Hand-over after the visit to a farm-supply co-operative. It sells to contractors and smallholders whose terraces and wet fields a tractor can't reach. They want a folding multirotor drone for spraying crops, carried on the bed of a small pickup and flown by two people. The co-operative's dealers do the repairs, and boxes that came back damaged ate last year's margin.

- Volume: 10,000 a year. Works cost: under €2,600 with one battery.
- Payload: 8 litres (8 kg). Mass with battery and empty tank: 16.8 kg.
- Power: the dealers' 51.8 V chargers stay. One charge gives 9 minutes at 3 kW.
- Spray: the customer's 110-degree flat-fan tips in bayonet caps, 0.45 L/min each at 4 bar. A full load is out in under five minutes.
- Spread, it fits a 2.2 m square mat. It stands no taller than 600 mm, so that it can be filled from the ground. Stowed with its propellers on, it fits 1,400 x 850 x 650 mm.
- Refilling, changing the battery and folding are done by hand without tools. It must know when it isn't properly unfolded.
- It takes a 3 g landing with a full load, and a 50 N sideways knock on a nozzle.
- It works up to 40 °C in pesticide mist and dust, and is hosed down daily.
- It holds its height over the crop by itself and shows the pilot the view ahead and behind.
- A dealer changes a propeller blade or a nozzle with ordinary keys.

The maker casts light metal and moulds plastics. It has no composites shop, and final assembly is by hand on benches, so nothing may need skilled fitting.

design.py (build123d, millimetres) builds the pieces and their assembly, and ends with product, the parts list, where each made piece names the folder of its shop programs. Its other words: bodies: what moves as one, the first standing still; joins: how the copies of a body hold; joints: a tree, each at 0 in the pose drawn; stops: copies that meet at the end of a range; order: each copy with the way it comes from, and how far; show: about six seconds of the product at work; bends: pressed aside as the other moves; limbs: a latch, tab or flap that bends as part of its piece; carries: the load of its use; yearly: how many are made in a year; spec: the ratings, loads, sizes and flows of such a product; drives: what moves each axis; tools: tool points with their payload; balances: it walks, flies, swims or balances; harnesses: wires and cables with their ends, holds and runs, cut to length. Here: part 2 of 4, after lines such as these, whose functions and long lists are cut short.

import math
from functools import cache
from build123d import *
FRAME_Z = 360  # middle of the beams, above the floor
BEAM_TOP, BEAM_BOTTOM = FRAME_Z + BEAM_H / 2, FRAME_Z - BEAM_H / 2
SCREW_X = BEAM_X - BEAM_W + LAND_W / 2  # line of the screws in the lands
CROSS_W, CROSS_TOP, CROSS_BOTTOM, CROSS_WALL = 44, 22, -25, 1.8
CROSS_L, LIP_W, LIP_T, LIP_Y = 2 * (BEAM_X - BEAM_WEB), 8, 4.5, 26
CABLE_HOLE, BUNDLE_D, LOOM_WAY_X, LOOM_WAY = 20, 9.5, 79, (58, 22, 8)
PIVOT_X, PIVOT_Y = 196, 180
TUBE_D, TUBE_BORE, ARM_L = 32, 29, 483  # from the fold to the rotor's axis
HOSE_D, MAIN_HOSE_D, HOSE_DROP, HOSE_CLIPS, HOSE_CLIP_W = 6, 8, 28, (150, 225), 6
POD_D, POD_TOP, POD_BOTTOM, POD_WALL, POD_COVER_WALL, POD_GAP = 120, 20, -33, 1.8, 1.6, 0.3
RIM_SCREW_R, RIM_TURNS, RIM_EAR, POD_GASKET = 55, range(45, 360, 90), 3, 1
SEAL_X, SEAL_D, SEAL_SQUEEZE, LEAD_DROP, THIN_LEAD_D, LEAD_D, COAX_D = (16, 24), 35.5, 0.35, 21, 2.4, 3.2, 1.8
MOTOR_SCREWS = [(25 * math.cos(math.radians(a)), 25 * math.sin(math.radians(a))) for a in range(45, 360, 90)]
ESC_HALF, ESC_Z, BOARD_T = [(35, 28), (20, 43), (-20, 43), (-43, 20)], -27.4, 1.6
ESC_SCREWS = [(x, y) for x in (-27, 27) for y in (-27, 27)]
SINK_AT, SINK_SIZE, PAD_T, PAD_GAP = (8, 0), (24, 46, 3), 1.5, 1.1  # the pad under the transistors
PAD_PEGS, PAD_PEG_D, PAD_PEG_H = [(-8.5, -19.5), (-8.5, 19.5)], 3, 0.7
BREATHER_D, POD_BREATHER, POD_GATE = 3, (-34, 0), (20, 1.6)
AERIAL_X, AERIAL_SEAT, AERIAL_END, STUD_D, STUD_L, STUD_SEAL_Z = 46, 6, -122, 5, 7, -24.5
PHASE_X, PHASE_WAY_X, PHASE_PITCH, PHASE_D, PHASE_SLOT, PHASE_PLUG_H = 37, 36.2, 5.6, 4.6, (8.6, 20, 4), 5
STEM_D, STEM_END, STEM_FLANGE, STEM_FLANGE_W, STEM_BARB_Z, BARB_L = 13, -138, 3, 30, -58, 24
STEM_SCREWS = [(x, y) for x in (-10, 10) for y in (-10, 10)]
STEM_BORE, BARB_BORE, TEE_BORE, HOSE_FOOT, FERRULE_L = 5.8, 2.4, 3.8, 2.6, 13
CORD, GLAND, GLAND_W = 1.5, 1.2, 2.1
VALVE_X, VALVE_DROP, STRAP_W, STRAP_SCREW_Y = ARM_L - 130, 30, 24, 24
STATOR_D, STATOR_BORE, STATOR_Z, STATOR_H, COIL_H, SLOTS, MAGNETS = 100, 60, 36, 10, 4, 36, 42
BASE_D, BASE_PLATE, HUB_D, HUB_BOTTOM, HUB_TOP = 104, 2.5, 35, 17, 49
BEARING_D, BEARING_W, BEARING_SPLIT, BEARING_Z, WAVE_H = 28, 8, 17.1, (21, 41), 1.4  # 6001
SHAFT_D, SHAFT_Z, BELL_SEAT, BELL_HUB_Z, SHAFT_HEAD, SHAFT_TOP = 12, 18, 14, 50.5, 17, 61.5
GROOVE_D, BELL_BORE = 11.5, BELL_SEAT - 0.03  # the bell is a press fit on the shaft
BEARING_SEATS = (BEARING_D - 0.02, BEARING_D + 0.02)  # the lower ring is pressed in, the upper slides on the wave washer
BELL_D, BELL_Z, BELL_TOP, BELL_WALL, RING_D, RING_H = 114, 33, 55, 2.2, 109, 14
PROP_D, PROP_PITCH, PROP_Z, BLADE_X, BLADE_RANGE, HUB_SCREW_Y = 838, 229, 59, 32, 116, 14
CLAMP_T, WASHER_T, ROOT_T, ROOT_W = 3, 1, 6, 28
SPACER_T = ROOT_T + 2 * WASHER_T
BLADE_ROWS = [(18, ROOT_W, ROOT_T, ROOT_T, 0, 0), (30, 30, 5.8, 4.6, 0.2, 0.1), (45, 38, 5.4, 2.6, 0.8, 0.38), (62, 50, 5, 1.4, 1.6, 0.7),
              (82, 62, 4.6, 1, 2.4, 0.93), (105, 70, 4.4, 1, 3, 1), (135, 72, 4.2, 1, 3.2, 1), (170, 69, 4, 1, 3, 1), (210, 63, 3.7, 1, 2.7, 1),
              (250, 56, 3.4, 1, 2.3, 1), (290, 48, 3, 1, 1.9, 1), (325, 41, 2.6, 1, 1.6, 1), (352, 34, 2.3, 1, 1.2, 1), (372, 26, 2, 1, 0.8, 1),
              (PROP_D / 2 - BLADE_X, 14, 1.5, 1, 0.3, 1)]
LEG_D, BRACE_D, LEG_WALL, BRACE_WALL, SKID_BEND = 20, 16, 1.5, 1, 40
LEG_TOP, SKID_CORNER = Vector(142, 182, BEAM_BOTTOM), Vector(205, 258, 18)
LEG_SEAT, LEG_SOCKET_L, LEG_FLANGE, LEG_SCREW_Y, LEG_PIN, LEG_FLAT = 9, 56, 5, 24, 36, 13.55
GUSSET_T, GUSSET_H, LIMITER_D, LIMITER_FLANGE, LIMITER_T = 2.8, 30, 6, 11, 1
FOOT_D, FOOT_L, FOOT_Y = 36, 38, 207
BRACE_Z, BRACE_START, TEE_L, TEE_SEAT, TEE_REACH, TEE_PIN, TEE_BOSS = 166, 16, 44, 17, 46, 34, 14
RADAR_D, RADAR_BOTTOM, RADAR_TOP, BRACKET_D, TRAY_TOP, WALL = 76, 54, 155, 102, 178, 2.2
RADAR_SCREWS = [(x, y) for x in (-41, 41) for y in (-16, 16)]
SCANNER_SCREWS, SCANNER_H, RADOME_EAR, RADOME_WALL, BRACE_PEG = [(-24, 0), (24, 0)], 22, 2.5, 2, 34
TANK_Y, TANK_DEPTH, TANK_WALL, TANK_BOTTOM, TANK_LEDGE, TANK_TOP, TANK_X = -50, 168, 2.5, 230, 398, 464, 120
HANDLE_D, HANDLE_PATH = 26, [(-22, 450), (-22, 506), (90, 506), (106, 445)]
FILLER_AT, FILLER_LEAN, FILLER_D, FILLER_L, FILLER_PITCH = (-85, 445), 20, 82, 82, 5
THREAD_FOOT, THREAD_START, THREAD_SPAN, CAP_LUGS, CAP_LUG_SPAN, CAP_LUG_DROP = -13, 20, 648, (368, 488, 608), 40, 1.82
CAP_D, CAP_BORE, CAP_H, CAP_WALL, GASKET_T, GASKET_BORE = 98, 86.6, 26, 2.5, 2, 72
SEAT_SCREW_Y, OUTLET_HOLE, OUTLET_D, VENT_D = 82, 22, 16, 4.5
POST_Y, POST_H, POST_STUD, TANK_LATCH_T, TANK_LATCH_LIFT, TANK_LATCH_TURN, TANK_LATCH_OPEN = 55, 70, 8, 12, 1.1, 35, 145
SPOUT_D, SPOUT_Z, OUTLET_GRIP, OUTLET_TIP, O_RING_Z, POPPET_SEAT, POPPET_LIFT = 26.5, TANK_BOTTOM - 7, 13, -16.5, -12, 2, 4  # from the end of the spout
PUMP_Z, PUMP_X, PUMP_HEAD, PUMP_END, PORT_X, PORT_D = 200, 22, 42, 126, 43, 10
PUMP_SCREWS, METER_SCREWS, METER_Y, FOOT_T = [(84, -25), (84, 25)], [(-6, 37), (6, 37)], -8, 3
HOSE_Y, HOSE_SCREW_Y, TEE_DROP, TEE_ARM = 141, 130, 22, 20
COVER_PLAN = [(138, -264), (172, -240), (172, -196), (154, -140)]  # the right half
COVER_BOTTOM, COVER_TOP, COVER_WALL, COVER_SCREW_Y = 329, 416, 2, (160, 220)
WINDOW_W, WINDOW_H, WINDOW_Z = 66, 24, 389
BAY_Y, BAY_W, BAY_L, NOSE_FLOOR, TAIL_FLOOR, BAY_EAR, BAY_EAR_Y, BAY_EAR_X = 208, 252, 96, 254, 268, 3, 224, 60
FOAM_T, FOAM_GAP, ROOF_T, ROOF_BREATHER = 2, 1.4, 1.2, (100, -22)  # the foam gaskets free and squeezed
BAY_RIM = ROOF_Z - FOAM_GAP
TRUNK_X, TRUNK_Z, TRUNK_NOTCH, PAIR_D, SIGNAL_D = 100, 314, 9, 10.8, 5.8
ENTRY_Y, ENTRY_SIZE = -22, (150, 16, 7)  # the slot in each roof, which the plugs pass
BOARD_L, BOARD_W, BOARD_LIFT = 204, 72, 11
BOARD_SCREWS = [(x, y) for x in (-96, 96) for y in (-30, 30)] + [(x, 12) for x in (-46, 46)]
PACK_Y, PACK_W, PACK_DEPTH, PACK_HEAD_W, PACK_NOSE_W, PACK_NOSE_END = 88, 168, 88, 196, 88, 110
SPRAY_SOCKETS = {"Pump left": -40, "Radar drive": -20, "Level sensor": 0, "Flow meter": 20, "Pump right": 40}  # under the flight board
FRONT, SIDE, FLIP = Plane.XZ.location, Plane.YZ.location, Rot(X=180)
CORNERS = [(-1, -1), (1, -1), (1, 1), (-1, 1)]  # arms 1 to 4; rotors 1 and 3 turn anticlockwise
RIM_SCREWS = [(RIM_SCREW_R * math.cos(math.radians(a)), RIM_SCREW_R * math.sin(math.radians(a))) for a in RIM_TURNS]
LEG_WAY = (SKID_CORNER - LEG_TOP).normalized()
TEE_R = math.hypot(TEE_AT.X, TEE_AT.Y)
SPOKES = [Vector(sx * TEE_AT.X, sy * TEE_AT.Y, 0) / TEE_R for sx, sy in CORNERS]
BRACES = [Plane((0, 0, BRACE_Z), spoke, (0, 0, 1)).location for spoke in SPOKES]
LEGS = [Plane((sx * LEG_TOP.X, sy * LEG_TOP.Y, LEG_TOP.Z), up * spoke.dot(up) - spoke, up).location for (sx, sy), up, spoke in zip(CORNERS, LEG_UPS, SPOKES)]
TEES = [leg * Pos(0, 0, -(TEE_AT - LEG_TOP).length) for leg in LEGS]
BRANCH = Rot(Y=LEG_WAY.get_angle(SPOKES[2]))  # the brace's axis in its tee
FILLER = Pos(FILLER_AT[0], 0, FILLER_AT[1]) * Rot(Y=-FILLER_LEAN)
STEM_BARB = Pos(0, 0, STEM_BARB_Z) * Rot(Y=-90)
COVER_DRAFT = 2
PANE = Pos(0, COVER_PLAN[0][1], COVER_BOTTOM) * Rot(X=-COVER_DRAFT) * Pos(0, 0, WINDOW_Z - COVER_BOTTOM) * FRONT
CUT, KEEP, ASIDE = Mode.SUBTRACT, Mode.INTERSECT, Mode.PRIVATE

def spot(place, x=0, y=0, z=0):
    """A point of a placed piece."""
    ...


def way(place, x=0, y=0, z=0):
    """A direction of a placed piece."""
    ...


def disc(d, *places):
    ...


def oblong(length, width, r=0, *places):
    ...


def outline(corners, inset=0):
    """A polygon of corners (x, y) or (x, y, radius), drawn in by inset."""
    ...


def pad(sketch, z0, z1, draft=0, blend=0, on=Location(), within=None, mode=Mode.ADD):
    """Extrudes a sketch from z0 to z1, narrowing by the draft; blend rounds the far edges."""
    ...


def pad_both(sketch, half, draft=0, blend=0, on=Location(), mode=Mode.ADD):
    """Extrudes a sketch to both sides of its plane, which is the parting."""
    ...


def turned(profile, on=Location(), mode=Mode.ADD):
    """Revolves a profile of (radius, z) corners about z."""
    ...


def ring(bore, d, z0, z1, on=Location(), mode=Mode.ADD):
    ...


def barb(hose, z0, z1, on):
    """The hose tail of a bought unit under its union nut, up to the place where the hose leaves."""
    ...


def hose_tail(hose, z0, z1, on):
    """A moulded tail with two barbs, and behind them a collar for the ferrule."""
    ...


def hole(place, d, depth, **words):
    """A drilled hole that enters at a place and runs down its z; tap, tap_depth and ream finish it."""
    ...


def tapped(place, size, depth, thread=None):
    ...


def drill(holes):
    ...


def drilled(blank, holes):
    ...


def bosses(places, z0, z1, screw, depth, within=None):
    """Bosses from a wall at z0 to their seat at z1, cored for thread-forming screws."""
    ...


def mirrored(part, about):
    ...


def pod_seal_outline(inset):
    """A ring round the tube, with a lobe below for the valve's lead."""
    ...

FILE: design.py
def make_pod_gasket():
    """Its two ends butt against the seal on the tube."""
    with BuildPart() as gasket:
        with BuildSketch(Plane.XY.offset(-POD_GASKET / 2)):
            Circle(POD_D / 2)
            Circle(POD_D / 2 - 3.5, mode=CUT)
            add(disc(9.8, *RIM_SCREWS))
            add([disc(6.4, *RIM_SCREWS), oblong(20, SEAL_D - 2 * SEAL_SQUEEZE, 0, (-POD_D / 2, 0))], mode=CUT)
        extrude(amount=POD_GASKET)
    return gasket.part


def make_pod_seal():
    with BuildPart() as seal:
        pad(pod_seal_outline(0), *SEAL_X)
        pad(disc(TUBE_D - 0.2), *SEAL_X, mode=CUT)
        pad(disc(THIN_LEAD_D, (0, -LEAD_DROP)), *SEAL_X, mode=CUT)
    return seal.part


def make_phase_grommet():
    """A tapered plug round the three motor leads; the motor's base keeps it down in the roof."""
    with BuildPart() as plug:
        pad(oblong(*(size + 0.5 for size in PHASE_SLOT)), 0, -PHASE_PLUG_H, 5)
        pad(disc(PHASE_D, *[(0, k * PHASE_PITCH) for k in (-1, 0, 1)]), 0, -PHASE_PLUG_H, mode=CUT)
    return plug.part


@cache
def make_breather():
    with BuildPart() as patch:
        pad(disc(10), 0, 0.3)
    return patch.part


ESC_OUTLINE = ESC_HALF + [(x, -y) for x, y in ESC_HALF[::-1]]


def make_controller_board():
    with BuildPart() as board:
        pad(outline([(x, y, 4) for x, y in ESC_OUTLINE]), 0, BOARD_T)
        pad(disc(3.2, *ESC_SCREWS), 0, BOARD_T, mode=CUT)
    return board.part


@cache
def make_thermal_pad():
    with BuildPart() as sheet:
        pad(oblong(*SINK_SIZE), 0, PAD_T)
        pad(disc(PAD_PEG_D, *PAD_PEGS), 0, PAD_T, mode=CUT)
    return sheet.part


def pod_stud(profile):
    """A unit that hangs in the pod by its stud and passes the cover in an O-ring."""
    with BuildPart() as unit:
        turned([(0, AERIAL_SEAT + STUD_L), (1.9, AERIAL_SEAT + STUD_L), (STUD_D / 2, AERIAL_SEAT + STUD_L - 1), (STUD_D / 2, AERIAL_SEAT), (4.9, AERIAL_SEAT), *profile])
        ring(PORT_D - 2 * GLAND, PORT_D, STUD_SEAL_Z - GLAND_W / 2, STUD_SEAL_Z + GLAND_W / 2, mode=CUT)
    return unit.part


def make_radio_aerial():
    return pod_stud([(4.9, POD_BOTTOM - 8), (4.5, POD_BOTTOM - 12), (4, AERIAL_END, 3), (0, AERIAL_END)])


def make_arm_lamp():
    return pod_stud([(4.9, POD_BOTTOM - 4, 4), (0, POD_BOTTOM - 4)])


# ======== Motors and propellers

BASE_HOLES = [tapped(Pos(x, y, POD_TOP) * FLIP, 4, 14, 10) for x, y in MOTOR_SCREWS]
BELL_HOLES = [tapped(Pos(0, s * HUB_SCREW_Y, PROP_Z), 5, 13) for s in (-1, 1)]
SHOULDER_Z = (BEARING_Z[0] + BEARING_W, BEARING_Z[1] - WAVE_H)  # between the bearing seats
STOCK = 0.5  # on the faces of castings that are machined


def motor_base_casting():
    plate, hub, seat = POD_TOP + BASE_PLATE, HUB_D / 2, STATOR_BORE / 2
    with BuildPart() as base:
        turned([(13.6, HUB_BOTTOM - STOCK), (hub + 0.3, HUB_BOTTOM - STOCK), (hub + STOCK, POD_TOP - STOCK), (BASE_D / 2 + STOCK, POD_TOP - STOCK), (BASE_D / 2 + 0.2, BELL_Z - 2),
                (BASE_D / 2 - 1.6, BELL_Z - 2), (BASE_D / 2 - 2.1, plate, 0.8), (seat + 2, plate, 0.8), (seat + 1.6, STATOR_Z + STOCK), (seat + 0.7, STATOR_Z + STOCK), (seat + 0.4, STATOR_Z + STATOR_H),
                (seat - 1.8, STATOR_Z + STATOR_H), (seat - 2.6, plate, 0.8), (hub + 0.4, plate, 0.8), (hub - 0.5, HUB_TOP + STOCK), (13.6, HUB_TOP + STOCK), (13.1, SHOULDER_Z[1] + STOCK),
                (11.8, SHOULDER_Z[1] + STOCK), (11.2, SHOULDER_Z[0] - STOCK), (13, SHOULDER_Z[0] - STOCK)])
        pad(disc(9, *MOTOR_SCREWS), plate - 1, POD_TOP + 8, 2)
        for turn in range(45, 360, 90):
            pad(oblong(13, 2.6, 0, (22.5, 0)), plate - 1, POD_TOP + 6, 2, on=Rot(Z=turn))
        for turn in range(0, 360, 45):
            pad(oblong(14, 20, 4, (40.5, 0)), plate + 0.1, POD_TOP - 1, 4, on=Rot(Z=turn), mode=CUT)
            pad(oblong(12, 6, 0, (50, 0)), POD_TOP - 1, POD_TOP + 3.5, 4, on=Rot(Z=turn), mode=CUT)  # drains through the rim
        for turn in range(0, 360, 90):
            pad(oblong(15, 4, 0, (28.5, 0)), POD_TOP - 1, POD_TOP + 3.5, 4, on=Rot(Z=turn), mode=CUT)  # drains under the stator's seat
    return base.part


def make_motor_base():
    lower, upper, hub, seat = (d / 2 for d in (*BEARING_SEATS, HUB_D, STATOR_BORE))
    with BuildPart() as base:
        add(motor_base_casting())
        turned([(lower + 0.4, HUB_BOTTOM), (hub - 0.4, HUB_BOTTOM), (hub, HUB_BOTTOM + 0.4), (hub, POD_TOP), (BASE_D / 2, POD_TOP), (BASE_D / 2, STATOR_Z), (seat, STATOR_Z),
                (seat, STATOR_Z + STATOR_H - 0.5), (seat - 3.5, HUB_TOP), (upper + 0.4, HUB_TOP), (upper, HUB_TOP - 0.4), (upper, SHOULDER_Z[1]), (8, SHOULDER_Z[1]), (8, SHOULDER_Z[0]),
                (lower, SHOULDER_Z[0]), (lower, HUB_BOTTOM + 0.4)], mode=KEEP)
        drill(BASE_HOLES)
    return base.part


def motor_bell_casting():
    under = BELL_TOP - BELL_WALL
    with BuildPart() as bell:
        turned([(RING_D / 2 - 0.3, BELL_Z - STOCK), (BELL_D / 2 + 0.7, BELL_Z - STOCK), (BELL_D / 2 + 0.3, BELL_TOP - 5.3), (BELL_D / 2 - 5, BELL_TOP, 3), (10.2, BELL_TOP, 1), (10, PROP_Z + STOCK),
                (BELL_SEAT / 2 - 0.9, PROP_Z + STOCK), (BELL_SEAT / 2 - 0.4, BELL_HUB_Z - STOCK), (10, BELL_HUB_Z - STOCK), (10.2, under, 1), (BELL_D / 2 - 6, under, 1), (RING_D / 2 - 1.8, BELL_TOP - 4, 1),
                (RING_D / 2 - 1.6, BELL_Z + RING_H + 1 - STOCK), (RING_D / 2 - 0.9, BELL_Z + RING_H + 1 - STOCK)])
        screws = disc(10.4, (0, -HUB_SCREW_Y), (0, HUB_SCREW_Y))
        pad(screws, under + 1, PROP_Z + STOCK, 3)
        pad(screws, under + 1, BELL_HUB_Z + 1, 3)
        for turn in range(0, 360, 60):
            pad(disc(24, (BLADE_X + 2, 0)), under - 0.1, BELL_TOP + 0.1, 4, on=Rot(Z=turn), mode=CUT)  # cooling air
            pad(oblong(30, 2.2, 0.8, (35, 0)), under + 0.5, under - 1.8, 4, on=Rot(Z=turn + 30))  # fan ribs
    return bell.part


def make_motor_bell():
    """With its shaft and magnets it is balanced to G 6.3, by putty inside the rim."""
    r = BELL_BORE / 2
    with BuildPart() as bell:
        add(motor_bell_casting())
        turned([(r + 0.4, BELL_HUB_Z), (RING_D / 2 - 5, BELL_HUB_Z), (RING_D / 2 - 5, BELL_Z + RING_H + 1), (RING_D / 2, BELL_Z + RING_H + 1), (RING_D / 2, BELL_Z + 0.4), (RING_D / 2 + 0.4, BELL_Z),
                (BELL_D / 2, BELL_Z), (BELL_D / 2, PROP_Z), (r, PROP_Z), (r, BELL_HUB_Z + 0.4)], mode=KEEP)
        drill(BELL_HOLES)
    return bell.part


def make_motor_shaft():
    """The lift goes from the bell into its head, and through the circlip into the lower bearing."""
    r, seat, head, groove = SHAFT_D / 2, BELL_SEAT / 2, SHAFT_HEAD / 2, BEARING_Z[0]
    with BuildPart() as shaft:
        turned([(0, SHAFT_Z), (r - 0.5, SHAFT_Z), (r, SHAFT_Z + 0.5), (r, HUB_TOP), (seat - 0.2, HUB_TOP), (seat, HUB_TOP + 0.4), (seat, PROP_Z),
                (head, PROP_Z), (head, SHAFT_TOP - 0.5), (head - 0.5, SHAFT_TOP), (0, SHAFT_TOP)])
        ring(GROOVE_D, 14, groove - 1.1, groove, mode=CUT)  # DIN 471, 12 x 1
    return shaft.part


def make_stator():
    with BuildPart() as stator:
        with BuildSketch():
            Circle(STATOR_BORE / 2 + 4)
            Circle(STATOR_BORE / 2 + 0.02, mode=CUT)
            with PolarLocations(STATOR_D / 2 - 9, SLOTS):
                Rectangle(17, 3)
            with PolarLocations(STATOR_D / 2 - 0.9, SLOTS):
                Rectangle(1.6, 6.6)
        extrude(amount=STATOR_H)
    return stator.part


def make_winding():
    """A coil on each tooth, and the ring of links under them."""
    with BuildPart() as winding:
        with PolarLocations(41.5, SLOTS):
            Box(12, 5.6, STATOR_H + 2 * COIL_H - 2)
            Box(12, 3, STATOR_H, mode=CUT)
        ring(2 * PHASE_X - 5, 2 * PHASE_X + 5, -STATOR_H / 2 - COIL_H, -STATOR_H / 2 - COIL_H + 1.5)
    return winding.part


def make_magnet_ring():
    with BuildPart() as rotor:
        with BuildSketch():
            Circle(RING_D / 2 - 0.03)
            Circle(RING_D / 2 - 1.8, mode=CUT)
            with PolarLocations(STATOR_D / 2 + 1.7, MAGNETS):
                Rectangle(2.4, 6)
        extrude(amount=RING_H)
    return rotor.part


@cache
def make_bearing_inner():
    with BuildPart() as inner:
        ring(SHAFT_D, BEARING_SPLIT, 0, BEARING_W)
        chamfer(inner.edges().filter_by(GeomType.CIRCLE).group_by(SortBy.RADIUS)[0], 0.3)
    return inner.part


@cache
def make_bearing_outer():
    with BuildPart() as outer:
        ring(BEARING_SPLIT + 0.1, BEARING_D, 0, BEARING_W)
        chamfer(outer.edges().filter_by(GeomType.CIRCLE).group_by(SortBy.RADIUS)[-1], 0.3)
    return outer.part


@cache
def make_wave_washer():
    with BuildPart() as washer:
        ring(23, 27.6, 0, WAVE_H)  # at its working height, 3.4 free
    return washer.part


@cache
def make_circlip():
    with BuildPart() as clip:
        with BuildSketch():
            add([disc(14.6, (0, 0.25)), oblong(10, 3.6, 1.5, (0, -7))])
            add([disc(GROOVE_D), oblong(3.3, 10, 0, (0, -7)), disc(1.7, (-3.3, -7.2), (3.3, -7.2))], mode=CUT)
        extrude(amount=1)
    return clip.part


CLAMP_OUTLINE = [(BLADE_X + 14, -12, 11), (BLADE_X + 14, 12, 11), (0, 23, 30), (-BLADE_X - 14, 12, 11), (-BLADE_X - 14, -12, 11), (0, -23, 30)]
CLAMP_HOLES = [(SHAFT_HEAD + 0.2, (0, 0))] + [(8.1, (s * BLADE_X, 0)) for s in (-1, 1)] + [(5.3, (0, s * HUB_SCREW_Y)) for s in (-1, 1)]


def make_blade_clamp():
    with BuildPart() as plate:
        pad(outline(CLAMP_OUTLINE), 0, CLAMP_T)
        for d, at in CLAMP_HOLES:
            pad(disc(d, at), 0, CLAMP_T, mode=CUT)
    return plate.part


def make_hub_spacer():
    screws = (0, -HUB_SCREW_Y), (0, HUB_SCREW_Y)
    with BuildPart() as spacer:
        pad(disc(21), 0, SPACER_T, 1.5)
        pad(disc(12.5, *screws), 0, SPACER_T, 1.5)
        pad(disc(14), 0, SPACER_T, 3, mode=CUT)
        pad(disc(6.2, *screws), 0, SPACER_T, 3, mode=CUT)
    return spacer.part


def blade_place(row, hand):
    """The plane of a blade section: x runs along the chord, toward the leading edge if hand is 1 and away from it if -1, y is up."""
    twist = row[5] * math.degrees(math.atan(PROP_PITCH / (2 * math.pi * (row[0] + BLADE_X))))
    lead = ROOT_W / 2 + (row[1] - ROOT_W) * 0.25 if row[1] > ROOT_W else row[1] / 2
    return Pos(row[0], 0) * Rot(X=hand * twist) * Pos(0, hand * (lead - row[1] / 2)) * SIDE


def blade_section(row, hand):
    x, chord, thick, edge, camber, share = row
    stations = (0, 0.08, 0.2, 0.35, 0.55, 0.8, 1)  # from the leading edge
    fullness = (0, 0.6, 0.92, 1, 0.82, 0.4, 0)
    upper, lower = ([(hand * chord * (0.5 - s), 4 * camber * s * (1 - s) + side * (edge + (thick - edge) * f) / 2) for s, f in zip(stations, fullness)] for side in (1, -1))
    skins = [Edge.make_spline([Vector(p) for p in points], parameters=list(stations)) for points in (upper, lower)]
    return blade_place(row, hand) * Face(Wire([skins[0], Edge.make_line(upper[-1], lower[-1]), skins[1], Edge.make_line(lower[0], upper[0])]))


def blade(hand):
    """Blades are weighed and paired to 0.2 g."""
    with BuildPart() as part:
        loft([blade_section(row, hand) for row in BLADE_ROWS])
        start, r = BLADE_ROWS[0][0], ROOT_W / 2
        pad(outline([(start, -r), (start, r), (-r, r, r - 2), (-r, -r, r - 2)]), -ROOT_T / 2, ROOT_T / 2)
        pad(disc(8.15), -ROOT_T / 2, ROOT_T / 2, mode=CUT)
    return part.part


def make_blade_ccw():
    return blade(1)


def make_blade_cw():
    return blade(-1)


@cache
def make_blade_washer():
    with BuildPart() as washer:
        ring(8.2, 24, 0, WASHER_T)
    return washer.part


# ======== Spray gear on the arms

@cache
def valve_shell(inset):
    with BuildPart(mode=ASIDE) as shell:
        pad(oblong(54 - 2 * inset, 39 - 2 * inset, 13 - inset), -POD_GAP, -VALVE_DROP - 19 + inset, 2, 10 - inset)
        pad(oblong(70 - 2 * inset, 37 - 2 * inset, 13 - inset, (-30, 0)), -POD_GAP, -VALVE_DROP - 11 + inset, 2, 10 - inset)
    return shell.part


def make_valve_housing():
    """A boat under the tube. The valve lies in two cradles, and the tube shuts it in."""
    screws = (0, -STRAP_SCREW_Y), (0, STRAP_SCREW_Y)
    with BuildPart() as housing:
        add(valve_shell(0))
        pad(oblong(9, 2 * STRAP_SCREW_Y + 9, 4), -POD_GAP, -11, 1)
        add(valve_shell(1.8), mode=CUT)
        pad(oblong(2, 40, 0, (-12, 0), (12, 0)), -VALVE_DROP - 19, -VALVE_DROP, 0.6, within=valve_shell(0.9))
        ring(0, 2 * VALVE_DROP - TUBE_D, -15, 15, Pos(0, 0, -VALVE_DROP) * SIDE, CUT)
        pad(oblong(1.6, 40, 0, (-17.9, 0), (17.9, 0)), -VALVE_DROP - 19, -VALVE_DROP - 7.5, 0.6, within=valve_shell(0.9))  # end stops
        ring(0, TUBE_D, -70, 30, SIDE, CUT)
        pad(outline([(-5.6, -10), (-5, -VALVE_DROP - 5, 4.5), (5, -VALVE_DROP - 5, 4.5), (5.6, -10)]), -70, 30, on=SIDE, mode=CUT)
        pad(disc(2.4, *screws), -POD_GAP, -11, 0.5, mode=CUT)
    return housing.part


def make_valve_strap():
    with BuildPart() as strap:
        ring(0, TUBE_D + 5, -STRAP_W, STRAP_W, SIDE)
        pad(oblong(STRAP_W, 60), POD_GAP, 30, 1, mode=KEEP)
        pad(oblong(12, 2 * STRAP_SCREW_Y + 9, 4), POD_GAP, POD_GAP + 3, 1)
        ring(0, TUBE_D, -STRAP_W, STRAP_W, SIDE, CUT)
        pad(disc(3.2, (0, -STRAP_SCREW_Y), (0, STRAP_SCREW_Y)), 0, 4, mode=CUT)
    return strap.part


VALVE_IN, VALVE_OUT = -76, 36


def make_spray_valve():
    r = VALVE_DROP - TUBE_D / 2
    with BuildPart() as valve:
        turned([(0, -54), (7, -54), (7, -17), (r, -17, 2), (r, 17, 2), (0, 17)], SIDE)
        barb(HOSE_D, 0, VALVE_OUT, SIDE)
        barb(HOSE_D, 0, -VALVE_IN, Rot(Y=-90))
        ring(0, 3, VALVE_IN, VALVE_OUT, SIDE, CUT)
    return valve.part


STEM_TOP, STEM_COLLAR, NOZZLE_THREAD = POD_BOTTOM - 2, 11, 20
STEM_HOLES = [tapped(Pos(0, 0, STEM_END - STEM_COLLAR) * FLIP, 10, NOZZLE_THREAD + 5, NOZZLE_THREAD + 2.5)]


def nozzle_stem_moulding():
    r, w, under, end = STEM_D / 2, STEM_FLANGE_W / 2, STEM_TOP - STEM_FLANGE, STEM_END - STEM_COLLAR
    with BuildPart() as stem:
        pad(outline([(-w, 0), (0.4 - w, w, 4), (w - 0.4, w, 4), (w, 0), (w - 0.4, -w, 4), (0.4 - w, -w, 4)]), under - 1, STEM_TOP)
        pad_both(oblong(4 * w, 2 * STEM_FLANGE + 0.26, 0, (0, STEM_TOP)), 22, 0.6, on=FRONT, mode=KEEP)
        turned([(0, STEM_TOP), (r + 2, STEM_TOP), (r + 2, under - 1), (r, under - 12), (r, end + 32), (r + 2.5, end + 22), (r + 2.5, end), (0, end)])
        hose_tail(HOSE_D, 0, BARB_L, STEM_BARB)
        turned([(0, end), (3.8, end), (STEM_BORE / 2, STEM_BARB_Z - 2.4), (STEM_BORE / 2, STEM_BARB_Z + 2.4), (0, STEM_BARB_Z + 2.4)], mode=CUT)
        pad(disc(BARB_BORE), BARB_L, 0, 0.3, on=STEM_BARB, mode=CUT)
        pad(disc(9.5), STEM_TOP, STEM_BARB_Z + 5.4, 2.5, mode=CUT)
        pad(disc(3.2, *STEM_SCREWS), under - 1, STEM_TOP, mode=CUT)
    return stem.part


def make_nozzle_stem():
    return drilled(nozzle_stem_moulding(), STEM_HOLES)


@cache
def make_nozzle_body():
    """With the knob of its anti-drip valve at the side."""
    tip = NOZZLE_THREAD - STEM_COLLAR
    with BuildPart() as body:
        turned([(0, tip), (4.2, tip), (5, tip - 0.8), (5, -STEM_COLLAR), (8.5, -STEM_COLLAR), (8.5, -13), (7, -15), (7, -28), (8.5, -29), (8.5, -37), (0, -37)])
        turned([(0, 0), (6, 0), (6, 18), (12, 20), (12, 36, 3), (0, 36)], Pos(0, 0, -19) * Rot(Y=-90))
        turned([(0, tip), (2.5, tip), (2.5, -16), (5.5, -16), (5.5, -37), (0, -37)], mode=CUT)
        ring(10.4, 10.4 + 2 * GLAND_W, -STEM_COLLAR - GLAND, -STEM_COLLAR, mode=CUT)
    return body.part


def ferrule(hose):
    """Crimped on the collar of a tail, it squeezes the hose's wall by a fifth; the end of the hose inside it is left undrawn"""
    with BuildPart() as sleeve:
        ring(hose, hose + 1, -FERRULE_L, 0)
    return sleeve.part


@cache
def make_ferrule():
    return ferrule(HOSE_D)


def make_main_ferrule():
    return ferrule(MAIN_HOSE_D)


@cache
def make_nozzle_cap():
    with BuildPart() as cap:
        pad(oblong(38, 4, 1.5), -43, -32)
        turned([(0, -30), (12.5, -30), (12.5, -45, 2), (0, -45)])
        turned([(0, -30), (8.5, -30), (8.5, -42), (6, -42), (6, -45), (0, -45)], mode=CUT)
    return cap.part


@cache
def make_nozzle_screen():
    """A slotted strainer on its sealing flange."""
    with BuildPart() as screen:
        turned([(0, -20), (3.2, -20), (3.2, -37), (8.3, -37), (8.3, -40), (2.2, -40), (2.2, -21), (0, -21)])
        pad(oblong(8, 2), -35, -23, mode=CUT)
    return screen.part


@cache
def make_nozzle_tip():
    with BuildPart() as tip:
        turned([(2.2, -40), (7.5, -40), (7.5, -42), (5.9, -42), (5.9, -49, 2), (0.6, -49), (0.6, -46), (2.2, -45)])
        pad(outline([(0, -47), (-1, -49.5), (1, -49.5)]), -7, 7, on=SIDE, mode=CUT)
    return tip.part


# ======== Landing gear and radar

SKID_PATH = [Vector(p.X, s * p.Y, p.Z) - Vector(SKID_CORNER.X, 0, SKID_CORNER.Z) for s, p in
             ((-1, LEG_TOP + LEG_WAY * LEG_SEAT), (-1, SKID_CORNER), (1, SKID_CORNER), (1, LEG_TOP + LEG_WAY * LEG_SEAT))]
SKID = Pos(SKID_CORNER.X, 0, SKID_CORNER.Z)
LEG_PINS = [leg * Pos(0, 0, -LEG_PIN) * Rot(X=90 * sx * sy) for leg, (sx, sy) in zip(LEGS, CORNERS)]
SKID_HOLES = [hole(SKID.inverse() * place * Pos(0, 0, LEG_D / 2), d, LEG_D + 2) for k in (1, 2) for place, d in ((LEG_PINS[k], 4.2), (TEES[k] * FRONT, 3.6))]
BRACE_HOLES = [hole(Pos(TEE_R - TEE_PIN, 0) * FRONT * Pos(0, 0, BRACE_D / 2), 3.6, BRACE_D + 2), hole(Pos(BRACE_PEG, 0, -BRACE_D / 2) * FLIP, 4.4, 3)]


def make_skid():
    with BuildPart() as skid:
        with BuildLine() as path:
            FilletPolyline(*SKID_PATH, radius=SKID_BEND)
        with BuildSketch(Plane(SKID_PATH[0], z_dir=SKID_PATH[1] - SKID_PATH[0])):
            Circle(LEG_D / 2)
            Circle(LEG_D / 2 - LEG_WALL, mode=CUT)
        sweep(path=path.wire())
        drill(SKID_HOLES)
    return skid.part


@cache
def make_brace():
    with BuildPart() as brace:
        ring(BRACE_D - 2 * BRACE_WALL, BRACE_D, BRACE_START, TEE_R - TEE_SEAT, SIDE)
        drill(BRACE_HOLES)
    return brace.part


@cache
def make_foot():
    """A rubber barrel, slit so that it snaps over the skid."""
    with BuildPart() as foot:
        turned([(LEG_D / 2 - 0.15, -FOOT_L / 2), (FOOT_D / 2 - 4, -FOOT_L / 2), (FOOT_D / 2, 6 - FOOT_L / 2, 6), (FOOT_D / 2, FOOT_L / 2 - 6, 6), (FOOT_D / 2 - 4, FOOT_L / 2), (LEG_D / 2 - 0.15, FOOT_L / 2)])
        pad(outline([(-6, 0), (6, 0), (9, FOOT_D / 2), (-9, FOOT_D / 2)]), -FOOT_L, FOOT_L, mode=CUT)
    return foot.part


def leg_flange(k):
    """The underside of the side beam at its line of screws, seen from leg k."""
    return LEGS[k].inverse() * Pos(CORNERS[k][0] * SCREW_X, CORNERS[k][1] * LEG_TOP.Y, BEAM_BOTTOM)


def leg_socket_holes(k):
    pin = LEGS[k].inverse() * LEG_PINS[k] * Pos(0, 0, LEG_FLAT)
    return [hole(leg_flange(k) * Pos(0, s * LEG_SCREW_Y), LIMITER_D, LEG_FLANGE + 1) for s in (-1, 1)] + [hole(pin, 4.2, 2 * LEG_FLAT + 2)]


def leg_socket_moulding(k):
    """A sleeve along the leg, under a flange that lies against the beam; two gussets run from the sleeve past each screw."""
    flange, tip = leg_flange(k), LEG_SCREW_Y + 8

    def seen_along_leg(corners, r):
        return outline([(spot(flange, x, y).X, spot(flange, x, y).Y, r) for x, y in corners])

    with BuildPart(mode=ASIDE) as plate:
        pad(seen_along_leg([(-11.5, -tip), (10.5, -tip), (20, -12), (20, 12), (10.5, tip), (-11.5, tip), (-13.5, 12), (-13.5, -12)], 2), 14, -22, 0.6)
        pad(oblong(100, 100), -LEG_FLANGE, 0, on=flange, mode=KEEP)
    with BuildPart(mode=ASIDE) as gussets:
        for end in (tip - 1, 1 - tip):
            for root_x, tip_x in ((-10.5, -11), (11.5, 7)):
                pad(seen_along_leg([(root_x, 0), (tip_x, end), (tip_x + GUSSET_T, end), (root_x + GUSSET_T, 0)], 1), 10, -GUSSET_H - 5, 0.6)
        pad(outline([(-tip, -1), (-tip, -LEG_FLANGE), (0, -GUSSET_H), (tip, -LEG_FLANGE), (tip, -1)]), -40, 40, on=flange * SIDE, mode=KEEP)
    with BuildPart() as socket:
        pad(disc(LEG_D + 7.2), 8, -LEG_SOCKET_L, 0.8)
        pad(oblong(8, 2 * LEG_FLAT + 0.7, 1), 8, -LEG_PIN - 7, 0.5)
        pad(oblong(100, 100), -1, 30, on=flange, mode=CUT)
        add([plate.part, gussets.part])
        pad(disc(LEG_D + 1.1), -LEG_SOCKET_L, -LEG_SEAT, 0.62, mode=CUT)
        pad(disc(LEG_D - 0.7), -LEG_SEAT, 10, 1, mode=CUT)
    return socket.part


def make_leg_socket_a():
    return drilled(leg_socket_moulding(2), leg_socket_holes(2))


def make_leg_socket_b():
    return drilled(leg_socket_moulding(1), leg_socket_holes(1))


@cache
def make_limiter():
    """A flanged sleeve that takes a screw's preload off the nylon."""
    with BuildPart() as sleeve:
        turned([(2.15, LEG_FLANGE - 0.05), (LIMITER_D / 2, LEG_FLANGE - 0.05), (LIMITER_D / 2, 0), (LIMITER_FLANGE / 2, 0), (LIMITER_FLANGE / 2, -LIMITER_T), (2.15, -LIMITER_T)])
    return sleeve.part


TEE_PINS = [(0, 0), (spot(BRANCH, z=TEE_PIN).X, spot(BRANCH, z=TEE_PIN).Z)]


def tee_half(side, boss, bore):
    """One of two shells that two screws draw together round a leg and its brace."""
    with BuildPart() as half:
        ring(0, LEG_D + 6, -TEE_L / 2, TEE_L / 2)
        turned([(0, 0), (BRACE_D / 2 + 3, 0), (BRACE_D / 2 + 3, TEE_REACH - 0.4), (0, TEE_REACH)], BRANCH)
        pad(oblong(4 * TEE_REACH, TEE_L - 0.2), side * POD_GAP, side * boss, 1, on=FRONT, mode=KEEP)
        pad(disc(8.4, *TEE_PINS), side * 2, side * boss, 1, on=FRONT)
        ring(0, LEG_D, -TEE_L, TEE_L, mode=CUT)
        ring(0, BRACE_D, 0, 2 * TEE_REACH, BRANCH, CUT)
        pad(disc(bore, *TEE_PINS), 0, side * boss, on=FRONT, mode=CUT)
    return half.part


def make_brace_tee():
    return tee_half(-1, TEE_BOSS + 4, 2.8)


def make_brace_tee_cap():
    return tee_half(1, TEE_BOSS, 3.7)


def brace_saddles():
    for brace in BRACES:
        ring(0, BRACE_D, BRACE_START - 0.5, 150, Pos(0, 0, -BRACE_Z) * brace * SIDE, CUT)


TRAY_SCREWS = [(s * x, TANK_Y + y) for s in (1, -1) for x, y in PUMP_SCREWS] + [(x, METER_Y + y) for x, y in METER_SCREWS]


def tray_shell(inset):
    top = TRAY_TOP - BRACE_Z - inset
    with BuildPart(mode=ASIDE) as shell:
        pad(disc(BRACKET_D - 2 * inset), POD_GAP, top, 2, 3 - inset)
        pad(oblong(190 - 2 * inset, 70 - 2 * inset, 10 - inset, (0, TANK_Y)), POD_GAP, top, 2, 3 - inset)
    return shell.part


def make_pump_tray():
    """The upper half of the clamp on the four braces; pumps, manifold and flow meter stand on it."""
    top = TRAY_TOP - BRACE_Z
    with BuildPart() as tray:
        add(tray_shell(0))
        add(tray_shell(WALL), mode=CUT)
        turned([(17, top - 1), (19.4, top - 1), (19.2, POD_GAP), (17.2, POD_GAP)])
        bosses(RADAR_SCREWS, top - 1, POD_GAP, 3.5, top - 1.8)
        pad(disc(7.6, *TRAY_SCREWS), top - 1, POD_GAP + 1, 0.6)
        pad(disc(2.9, *TRAY_SCREWS), top, POD_GAP + 1, 0.5, mode=CUT)
        pad(disc(8.2, (0, TANK_Y)), top - WALL, top, mode=CUT)  # locates the manifold
        brace_saddles()
    return tray.part


def bracket_shell(inset):
    with BuildPart(mode=ASIDE) as shell:
        pad(disc(BRACKET_D - 2 * inset), -POD_GAP, RADAR_TOP - BRACE_Z + inset, 2, 2.8 - inset)
    return shell.part


def make_radar_bracket():
    """The lower half of the clamp on the braces; the radar hangs under it."""
    floor = RADAR_TOP - BRACE_Z
    with BuildPart() as bracket:
        add(bracket_shell(0))
        add(bracket_shell(WALL), mode=CUT)
        turned([(17, floor + 1), (19.4, floor + 1), (19.2, -POD_GAP), (17.2, -POD_GAP)])
        pad(disc(10, *RADAR_SCREWS), floor + 1.5, -POD_GAP, 0.6)
        pad(disc(4, *RADAR_SCREWS), -POD_GAP, floor, 0.5, mode=CUT)
        pad(disc(3.4, *SCANNER_SCREWS), floor, floor + WALL, mode=CUT)
        pad(disc(12.3), floor, floor + WALL, mode=CUT)
        pad(oblong(8, 50, 0, (0, -36)), 0, floor + WALL + 1, 3, mode=CUT)  # the way of the radar's lead
        brace_saddles()
        pad(disc(4.1, *[(BRACE_PEG * spoke.X, BRACE_PEG * spoke.Y) for spoke in SPOKES]), floor + 1, 3 - BRACE_D / 2, 1.5)  # pegs take the pull of the braces
    return bracket.part


def make_radome():
    deep = RADAR_BOTTOM - RADAR_TOP
    with BuildPart() as radome:
        pad(disc(RADAR_D + 1), 0, deep, 0.8, 6)
        pad(oblong(93, 43, 6), 0, -RADOME_EAR, 1)
        pad(disc(RADAR_D - 3), 0, deep + RADOME_WALL, 0.8, 4, mode=CUT)
        pad(disc(3), deep, deep + RADOME_WALL, mode=CUT)  # drain
        pad(disc(3.9, *RADAR_SCREWS), 0, -RADOME_EAR, mode=CUT)
    return radome.part


def make_radar_drive():
    with BuildPart() as drive:
        turned([(0, 10), (6, 10), (6, 0), (31, 0), (31, -10), (18, -10), (18, -SCANNER_H), (4.03, -SCANNER_H), (4.03, -4), (0, -4)])
        pad(disc(3, *SCANNER_SCREWS), 0, -8, mode=CUT)
    return drive.part


def make_radar_antenna():
    with BuildPart() as antenna:
        turned([(0, -4.1), (4, -4.1), (4, -SCANNER_H - 0.1), (26, -SCANNER_H - 0.1), (26, -SCANNER_H - 4), (0, -SCANNER_H - 4)])
        pad(oblong(58, 12, 2), -SCANNER_H - 4, -92)
        pad(oblong(8, 8, 0, *[(x, z) for x in (-18, -6, 6, 18) for z in (-40, -58, -76)]), 6, 6.5, on=FRONT)
    return antenna.part


# ======== Tank, pumps and hoses

@cache
def tank_body(inset):
    """Belly, shoulders, handle, filler neck and spout, with z along the neck."""
    upright = FILLER.inverse()
    belly = [(22, TANK_BOTTOM, 60), (TANK_X, TANK_BOTTOM + 8, 34), (TANK_X, TANK_LEDGE + 45, 34), (-TANK_X, TANK_LEDGE + 45, 34), (-TANK_X, TANK_BOTTOM + 8, 34), (-22, TANK_BOTTOM, 60)]
    shoulders = [(162, TANK_LEDGE, 17), (136, TANK_TOP, 24), (-146, TANK_TOP, 20), (-160, TANK_LEDGE, 17)]

    def follow_corner():
        if inset:
            fillet(body.edges(Select.NEW), inset)

    with BuildPart(mode=ASIDE) as body:
        pad_both(outline(belly, inset), TANK_DEPTH / 2 - inset, 1, 30 - inset, upright * FRONT)
        pad_both(outline(shoulders, inset), TANK_DEPTH / 2 + 2 - inset, 1, 14 - inset, upright * FRONT)
        follow_corner()
        ring(0, FILLER_D - 2 * inset, 0, FILLER_L)
        follow_corner()
        ring(0, SPOUT_D - 2 * inset, SPOUT_Z + inset, TANK_BOTTOM + 10, upright)
        follow_corner()
        path = [spot(upright, x, 0, z) for x, z in HANDLE_PATH]
        with BuildLine() as bow:
            FilletPolyline(*path, radius=24)
        with BuildSketch(Plane(path[0], way(upright, x=1), path[1] - path[0])):
            Circle(HANDLE_D / 2 - inset)
        sweep(path=bow.wire())
        if inset:  # the wall's bend into each leg of the handle
            feet = [(x0 + (x1 - x0) * (TANK_TOP - 1.2 - z0) / (z1 - z0), 0) for (x0, z0), (x1, z1) in (HANDLE_PATH[:2], HANDLE_PATH[2:])]
            pad(disc(HANDLE_D + 1.7, *feet), TANK_TOP - 4.5, TANK_TOP - 0.5, 45, on=upright)
    return body.part


TANK_HOLES = [hole(FILLER.inverse() * Pos(0, 0, SPOUT_Z) * FLIP, OUTLET_HOLE, OUTLET_GRIP)]  # takes out the end of the spout with its weld, and leaves a round bore


def neck_thread(root, crest, foot, start, span):
    """A right-hand bead with sloping flanks, whose middle rises from foot at the angle start."""
    with BuildPart(mode=ASIDE) as bead:
        with BuildLine() as coil:
            Helix(FILLER_PITCH, FILLER_PITCH * span / 360, root, (0, 0, foot))
        half = 0.5 + 0.42 * abs(crest - root)
        sweep(FRONT * outline([(root, foot - half), (crest, foot - 0.5), (crest, foot + 0.5), (root, foot + half)]), coil.wire(), is_frenet=True)
    return Rot(Z=start) * bead.part


def tank_outside():
    with BuildPart() as tank:
        add([tank_body(0), neck_thread(FILLER_D / 2 - 0.3, CAP_BORE / 2 - 0.1, FILLER_L + THREAD_FOOT, THREAD_START, THREAD_SPAN)])
    return tank.part


def make_tank():
    with BuildPart() as tank:
        add(tank_outside())
        add(tank_body(TANK_WALL), mode=CUT)
        drill(TANK_HOLES)
    return tank.part


def cap_lug_z(turn):
    return THREAD_FOOT - CAP_LUG_DROP + FILLER_PITCH * turn / 360

def cap_windows():
    """The mould reaches each of the cap's thread lugs through a slot in the roof, outside the seal."""
    with BuildPart(mode=ASIDE) as windows:
        for turn in CAP_LUGS:
            with BuildSketch(mode=ASIDE) as slot:
                with BuildLine(mode=ASIDE) as middle:
                    CenterArc((0, 0), CAP_BORE / 2 - 0.6, THREAD_START + turn, CAP_LUG_SPAN)
                SlotArc(middle.edge(), 3.5)
            pad(slot.sketch, GASKET_T + CAP_WALL, cap_lug_z(turn + CAP_LUG_SPAN / 2), 1)
    return windows.part


def make_tank_cap():
    """With grip ribs, a thumb tab and a vent; z = 0 is the tank's mouth."""
    roof, r = GASKET_T - 0.4, CAP_BORE / 2
    top, rim = roof + CAP_WALL, roof + CAP_WALL - CAP_H
    with BuildPart() as cap:
        turned([(VENT_D / 2, roof + 4), (8, roof + 4), (9, roof), (r, roof), (r + 0.4, rim + 1), (r + 0.9, rim), (r + 3.2, rim), (r + 2.6, top, 2), (11, top), (10, top + 4, 1.5), (VENT_D / 2, top + 4)])
        for turn in range(15, 360, 30):
            pad(oblong(4.6, 4, 1.2, (CAP_D / 2 - 2.3, 0)), rim, top - 2, 1, on=Rot(Z=turn))
        pad(oblong(26, 22, 6, (-r - 14.5, 0)), rim, rim + 3, 1)
        add(cap_windows(), mode=CUT)  # three lugs in place of a whole thread
        add([neck_thread(r + 1.2, r - 2, cap_lug_z(turn), THREAD_START + turn, CAP_LUG_SPAN) for turn in CAP_LUGS])
    return cap.part


VENT_Z = GASKET_T - 0.4 + 4  # the underside of the cap's dome


def make_vent_valve():
    """A duckbill that lets air in and no liquid out."""
    r = VENT_D / 2
    with BuildPart() as valve:
        turned([(0, -6), (0.8, -6), (r + 0.7, -0.6), (r + 0.7, 0), (r + 0.15, 0), (r + 0.15, CAP_WALL), (r + 1.5, CAP_WALL), (r + 1.5, CAP_WALL + 0.8), (1.3, CAP_WALL + 0.8), (1.3, -1), (0, -5)])
    return valve.part


def make_cap_gasket():
    with BuildPart() as gasket:
        ring(GASKET_BORE, CAP_BORE + 0.4, 0, GASKET_T)
    return gasket.part


@cache
def make_latch_post():
    """A hexagon standoff on the side beam."""
    with BuildPart() as post:
        turned([(0, -POST_STUD), (2.5, -POST_STUD), (3, 0.5 - POST_STUD), (3, 0), (0, 0)])
        with BuildSketch():
            RegularPolygon(5, 6, major_radius=False)
        extrude(amount=POST_H)
        drill([tapped(Pos(0, 0, POST_H), 6, 14)])
    return post.part


@cache
def make_tank_latch():
    """An arm that turns by hand over the tank's shoulder; z = 0 is the top of its post."""
    with BuildPart() as latch:
        pad(disc(18), TANK_LATCH_LIFT, TANK_LATCH_T, 0.5)
        pad(disc(18), TANK_LATCH_LIFT, 0, 0.5)
        pad(oblong(66, 14, 6.5, (26, 0)), TANK_LATCH_LIFT, TANK_LATCH_LIFT + 5, 1, 1)
        pad(disc(8.1), 0, TANK_LATCH_T, mode=CUT)
    return latch.part


@cache
def make_latch_washer():
    """The bolt's head squeezes it by a tenth, so that its friction keeps the latch in place."""
    with BuildPart() as washer:
        ring(8.2, 13, 0, 2)
    return washer.part


def make_outlet_grommet():
    """The plug squeezes it outward against the bore of the spout, so it seals whatever the wall's thickness."""
    r, bore = OUTLET_HOLE / 2, OUTLET_D / 2 - 0.3
    with BuildPart() as grommet:
        turned([(bore, -2), (r + 3, -2), (r + 3, 0), (r + 0.3, 0), (r + 0.3, OUTLET_GRIP - 2.5), (r + 1.5, OUTLET_GRIP - 2), (r - 0.5, OUTLET_GRIP), (bore, OUTLET_GRIP)])
    return grommet.part


POPPET_Z = OUTLET_TIP + POPPET_SEAT + POPPET_LIFT


def make_tank_outlet():
    """A self-closing plug under a finger strainer. Its sprung poppet is drawn fast, where the manifold's pin holds it"""
    r, seat = OUTLET_D / 2, OUTLET_TIP + POPPET_SEAT
    with BuildPart() as outlet:
        turned([(3.8, OUTLET_TIP), (r - 1, OUTLET_TIP), (r - 0.1, OUTLET_TIP + 2), (r - 0.1, -4.5), (r + 4, -4.5), (r + 4, -2), (r, -2), (r, OUTLET_GRIP), (r + 0.7, OUTLET_GRIP), (r, OUTLET_GRIP + 3),
                (r, 41, 2), (0, 41), (0, 39), (5.4, 39), (5.4, seat), (3.8, seat)])
        ring(13.6, 18, O_RING_Z - 1.1, O_RING_Z + 1.1, mode=CUT)
        for turn in (0, 60, 120):
            pad(oblong(20, 3), OUTLET_GRIP + 3.5, 36, on=Rot(Z=turn), mode=CUT)
        turned([(0, POPPET_Z), (4.3, POPPET_Z), (4.3, POPPET_Z + 1.5), (1.2, POPPET_Z + 3), (1.2, 40), (0, 40)])
    return outlet.part


MANIFOLD_TOP, LEVEL_Y, LEVEL_THREAD, MANIFOLD_FLOOR, PIN_TOP = 17, 24, 16, -7.5, SPOUT_Z + POPPET_Z - PUMP_Z
MANIFOLD_SOCKET = [(0, PIN_TOP), (1.6, PIN_TOP), (2, MANIFOLD_FLOOR), (OUTLET_D / 2 - 0.3, MANIFOLD_FLOOR), (OUTLET_D / 2, 6), (OUTLET_D / 2 + 0.09, MANIFOLD_TOP - 2), (OUTLET_D / 2 + 1.2, MANIFOLD_TOP)]
MANIFOLD_HOLES = [tapped(FRONT * Pos(0, 0, LEVEL_Y), 8, LEVEL_THREAD + 3.5, LEVEL_THREAD + 3)]


def manifold_moulding():
    """The tank's plug drops into its socket, where a pin lifts the poppet; the pumps plug into its sides and the level sensor screws into its front."""
    foot = TRAY_TOP - PUMP_Z
    with BuildPart() as manifold:
        turned([(0, foot - 2), (4, foot - 2), (4, foot), (6, foot), (6, -12), (11, -10), (11, MANIFOLD_TOP), (0, MANIFOLD_TOP)])
        ring(0, PORT_D + 5, -PUMP_X, PUMP_X, SIDE)
        pad(disc(16.6), 0, LEVEL_Y, 1, on=FRONT)
        turned(MANIFOLD_SOCKET + [(0, MANIFOLD_TOP)], mode=CUT)
        pad(disc(6.2), LEVEL_Y, OUTLET_D / 2 + 1.5, 1, on=FRONT, mode=CUT)
        pad(disc(5), foot - 2, -10.5, 0.6, mode=CUT)
        for side in (1, -1):
            turned([(0, 4), (PORT_D / 2 - 0.8, 4), (PORT_D / 2 - 0.6, PUMP_X - 7), (PORT_D / 2, PUMP_X - 7), (PORT_D / 2, PUMP_X - 0.6), (PORT_D / 2 + 0.5, PUMP_X), (0, PUMP_X)], Rot(Y=90 * side), CUT)
    return manifold.part


def make_manifold():
    return drilled(manifold_moulding(), MANIFOLD_HOLES)


def make_level_sensor():
    with BuildPart() as switch:
        turned([(0, -LEVEL_THREAD - 3), (3, -LEVEL_THREAD), (4, -LEVEL_THREAD), (4, 0), (0, 0)])
        with BuildSketch():
            RegularPolygon(7, 6, major_radius=False)
        extrude(amount=10)
        ring(8, 8 + 2 * GLAND_W, 0, GLAND, mode=CUT)
    return switch.part


def port_seals(side):
    """The places of the O-rings on a pump's inlet and outlet."""
    return [Pos(side * (PUMP_X - 3.5), 0) * SIDE, Pos(side * PORT_X, PUMP_HEAD / 2 + 7.5) * FRONT]


def make_pump_right():
    """Head and motor case, along x from the manifold's middle. The inlet is on the axis, the outlet at the back."""
    foot, head_end = TRAY_TOP - PUMP_Z, PUMP_X + PUMP_HEAD
    with BuildPart() as pump:
        pad(oblong(PUMP_HEAD, PUMP_HEAD, 8), PUMP_X, head_end, on=SIDE)
        turned([(0, head_end), (19, head_end), (19, PUMP_END, 4), (0, PUMP_END)], SIDE)
        pad(oblong(14, 60, 4, (PUMP_SCREWS[0][0], 0)), foot, foot + FOOT_T)
        pad(oblong(14, 20, 0, (PUMP_SCREWS[0][0], 0)), foot, -12)
        ring(0, PORT_D - 0.2, PUMP_X - 6, PUMP_X, SIDE)
        ring(0, PORT_D - 0.2, -PUMP_HEAD / 2 - 10, 0, Pos(PORT_X, 0) * FRONT)
        for place in port_seals(1):
            ring(PORT_D - 2 * GLAND, PORT_D, -GLAND_W / 2, GLAND_W / 2, place, CUT)
        pad(disc(3.9, *PUMP_SCREWS), foot, foot + FOOT_T, mode=CUT)
        ring(0, 5.2, 0, PORT_X + 3.5, SIDE, CUT)
        ring(0, 4.8, -40, 0, Pos(PORT_X, 0) * FRONT, CUT)
        turned([(0, 52), (9, 52), (9, 62), (2.53, 62), (2.53, 76), (12, 76), (12, 112), (2.53, 112), (2.53, 121), (1, 121), (1, PUMP_END), (0, PUMP_END)], SIDE, CUT)  # room of the rotor, with its breather
    return pump.part


def make_pump_left():
    return mirrored(make_pump_right(), Plane.YZ)


def make_pump_rotor():
    with BuildPart() as rotor:
        turned([(0, 54), (2.5, 54), (2.5, 76.1), (11.5, 76.1), (11.5, 111.9), (2.5, 111.9), (2.5, 120), (0, 120)], SIDE)
        ring(0, 14, 54, 60, SIDE * Pos(1, 0))  # the eccentric that rocks the diaphragm
    return rotor.part


METER_END, METER_W = 74, 36


def make_flow_meter():
    foot = TRAY_TOP - PUMP_Z
    with BuildPart() as meter:
        pad(oblong(112, METER_W, 5), foot, 14, blend=3)
        pad(oblong(28, 30, 4, (0, 28)), foot, foot + FOOT_T)
        pad(disc(3.9, *METER_SCREWS), foot, foot + FOOT_T, mode=CUT)
        for side in (1, -1):
            barb(MAIN_HOSE_D, 50, METER_END, Rot(Y=90 * side))
            ring(0, 5, PORT_X, METER_END, Rot(Y=90 * side), CUT)
            turned([(0, -3), (3, -3), (3, 10), (PORT_D / 2, 10), (PORT_D / 2, METER_W / 2), (0, METER_W / 2)], Pos(side * PORT_X, 0) * FRONT, CUT)
    return meter.part


@cache
def make_hose_tee():
    """The main hose comes from below; the foot is screwed under the side beam."""
    reach = HOSE_Y - HOSE_SCREW_Y
    with BuildPart() as tee:
        pad(outline([(-6, 0), (-5, reach + 5.5, 4), (5, reach + 5.5, 4), (6, 0), (5.7, -3, 2), (-5.7, -3, 2)]), TEE_DROP - 4, TEE_DROP)
        pad_both(oblong(20, 2 * HOSE_FOOT + 0.16, 0, (0, TEE_DROP)), 20, 0.6, on=FRONT, mode=KEEP)
        pad_both(oblong(5, TEE_DROP - 3, 0, (0, TEE_DROP / 2 + 0.5)), 2.8, 1, on=FRONT)
        for side in (1, -1):
            hose_tail(HOSE_D, 0, TEE_ARM, Rot(Y=90 * side))
        hose_tail(MAIN_HOSE_D, -4.5, TEE_ARM, FLIP)
        pad(disc(4.4, (0, reach)), TEE_DROP - 3, TEE_DROP, mode=CUT)
        for side in (1, -1):
            pad(disc(BARB_BORE), TEE_ARM, 0, 0.5, on=Rot(Y=90 * side), mode=CUT)
        turned([(0, -TEE_ARM), (TEE_BORE / 2 + 0.25, -TEE_ARM), (TEE_BORE / 2, -2.2), (TEE_BORE / 2, 2.2), (0, 2.2)], mode=CUT)
    return tee.part


def make_hose_p_clip():
    reach, r = HOSE_Y - HOSE_SCREW_Y, HOSE_D / 2 + 1.2
    with BuildPart() as clip:
        with BuildSketch(Plane.YZ):
            add([disc(2 * r, (0, -r)), oblong(reach + 5, HOSE_FOOT, 0, (reach / 2 + 2.5, -HOSE_FOOT / 2))])
            add(disc(HOSE_D, (0, -r)), mode=CUT)
        extrude(amount=5, both=True)
        pad(disc(4.4, (0, reach)), 0, -3, mode=CUT)
    return clip.part


# ======== Covers, boards and sensors

COVER_SCREWS = [(s * SCREW_X, -y) for s in (-1, 1) for y in COVER_SCREW_Y]
HINGE_CUT = [(-254, COVER_BOTTOM - 1), (-237, 352, 10), (-234, BEAM_TOP + 3, 8), (-100, BEAM_TOP + 3), (-100, COVER_BOTTOM - 1)]  # seen from the side


@cache
def cover_shell(inset):
    """A hood with cut corners, rounded shoulders and a raised crown over the upward radar."""
    plan = [(x, y, 20) for x, y in COVER_PLAN] + [(-x, y, 20) for x, y in COVER_PLAN[::-1]]
    with BuildPart(mode=ASIDE) as shell:
        pad(outline(plan, inset), COVER_BOTTOM, COVER_TOP - inset, COVER_DRAFT, 13 - inset)
        pad(outline([(-52, -244, 24), (52, -244, 24), (84, -158, 24), (-84, -158, 24)]), COVER_TOP - 1 - inset, COVER_TOP + 4 - inset, 68, 12 - inset)
    return shell.part


def top_cover():
    add(cover_shell(0))
    add(cover_shell(COVER_WALL), mode=CUT)
    pad(outline(HINGE_CUT), -200, 200, on=SIDE, mode=CUT)
    pad(disc(12, *COVER_SCREWS), COVER_TOP, BEAM_TOP, 1, within=cover_shell(COVER_WALL / 2))
    pad(disc(8.4, *COVER_SCREWS), COVER_TOP, BEAM_TOP + BAY_EAR, 1, mode=CUT)
    pad(disc(3.4, *COVER_SCREWS), BEAM_TOP, BEAM_TOP + BAY_EAR, mode=CUT)
    pad(oblong(WINDOW_W + 0.4, WINDOW_H + 0.4, 7.2), 1, -COVER_WALL - 1, 3.5, on=PANE, mode=CUT)


def make_nose_cover():
    with BuildPart() as cover:
        top_cover()
    return cover.part


def make_tail_cover():
    with BuildPart() as cover:
        top_cover()
        pad(oblong(PACK_NOSE_W + 6, 2 * PACK_NOSE_END + 6, 10, (0, -PACK_Y)), COVER_TOP + 6, BEAM_TOP, 2, mode=CUT)  # for the battery's nose
    return cover.part


def make_camera_window():
    with BuildPart() as pane:
        pad(oblong(WINDOW_W - 0.3, WINDOW_H - 0.3, 6.9), -COVER_WALL, 0)
        pad(oblong(WINDOW_W + 10, WINDOW_H + 5, 7, (0, -1.5)), -COVER_WALL - 1.2, -COVER_WALL)
    return pane.part


BAY_EARS = [(s * SCREW_X, BAY_Y - BAY_EAR_Y) for s in (-1, 1)]
BAY_LUGS = [(s * BAY_EAR_X, BAY_Y - PIVOT_Y + LIP_Y) for s in (-1, 1)]
ROOF_SCREWS = [(s * BAY_EAR_X, BAY_Y - PIVOT_Y - LIP_Y) for s in (-1, 1)]
SPRAY_PORTS, SPRAY_THREAD, SPRAY_MOUTH = [(x, 27) for x in SPRAY_SOCKETS.values()], 10, -5  # in the nose bay's floor


def bay_shell(floor, inset, top=BEAM_BOTTOM):
    edge = inset - (top - BEAM_BOTTOM) * math.tan(math.radians(2))
    with BuildPart(mode=ASIDE) as shell:
        pad(oblong(BAY_W - 2 * edge, BAY_L - 2 * edge, 13 - edge), top, floor + inset, 2, 8 - inset)
    return shell.part


def trunk_notch(top, inset=0):
    return outline([(-TRUNK_NOTCH - 2, top + inset), (-TRUNK_NOTCH, -TRUNK_NOTCH, 8), (TRUNK_NOTCH, -TRUNK_NOTCH, 8), (TRUNK_NOTCH + 2, top + inset)], inset)


TRUNK_WALL = Pos(0, BAY_L / 2 - COVER_WALL / 2, BEAM_BOTTOM) * Rot(X=-2) * Pos(0, 0, TRUNK_Z - BEAM_BOTTOM) * FRONT  # the middle of the wall that the trunks pass


def bay(floor):
    """A sealed tub under the frame, with posts for a board; its rim presses into the gasket under the roof."""
    lip = FRAME_Z + CROSS_BOTTOM
    add(bay_shell(floor, 0))
    pad(oblong(BAY_W, BAY_L, 13), BEAM_BOTTOM, BAY_RIM, 1)
    pad(oblong(2 * SCREW_X + 12, 14, 5, (0, BAY_EARS[0][1])), BEAM_BOTTOM, BEAM_BOTTOM - BAY_EAR, 1)
    pad(oblong(14, 16, 4, *[(x, y - 3) for x, y in BAY_LUGS]), BEAM_BOTTOM, BEAM_BOTTOM - BAY_EAR, 1)
    pad(disc(8, *BAY_LUGS), BEAM_BOTTOM, lip, 1)
    add(bay_shell(floor, COVER_WALL, BAY_RIM), mode=CUT)
    pad(disc(3.5, *BAY_EARS, *BAY_LUGS), lip, BEAM_BOTTOM - BAY_EAR, mode=CUT)
    bosses(BOARD_SCREWS, floor + 1, floor + BOARD_LIFT, 2.9, BOARD_LIFT - 1.6)
    for x in (-TRUNK_X, TRUNK_X):
        pad(trunk_notch(BAY_RIM - TRUNK_Z + 0.2), -3, 3, on=Pos(x, 0) * TRUNK_WALL, mode=CUT)


def make_nose_bay():
    with BuildPart() as tub:
        bay(NOSE_FLOOR)
        pad(disc(SPRAY_THREAD + 0.3, *SPRAY_PORTS), NOSE_FLOOR, NOSE_FLOOR + COVER_WALL, mode=CUT)
    return tub.part


def make_tail_bay():
    with BuildPart() as tub:
        bay(TAIL_FLOOR)
    return tub.part


ROOF_SIZE, ROOF_OPENING = (BAY_W + 3, BAY_L + 3, 14.5), (BAY_W - 9, BAY_L - 9, 8.5)
ROOF_SLOTS = [(LOOM_WAY, (s * LOOM_WAY_X, BAY_Y - PIVOT_Y)) for s in (-1, 1)] + [(ENTRY_SIZE, (0, ENTRY_Y))]
ROOF_HOLES = [(3.4, at) for at in ROOF_SCREWS] + [(BREATHER_D, ROOF_BREATHER)]
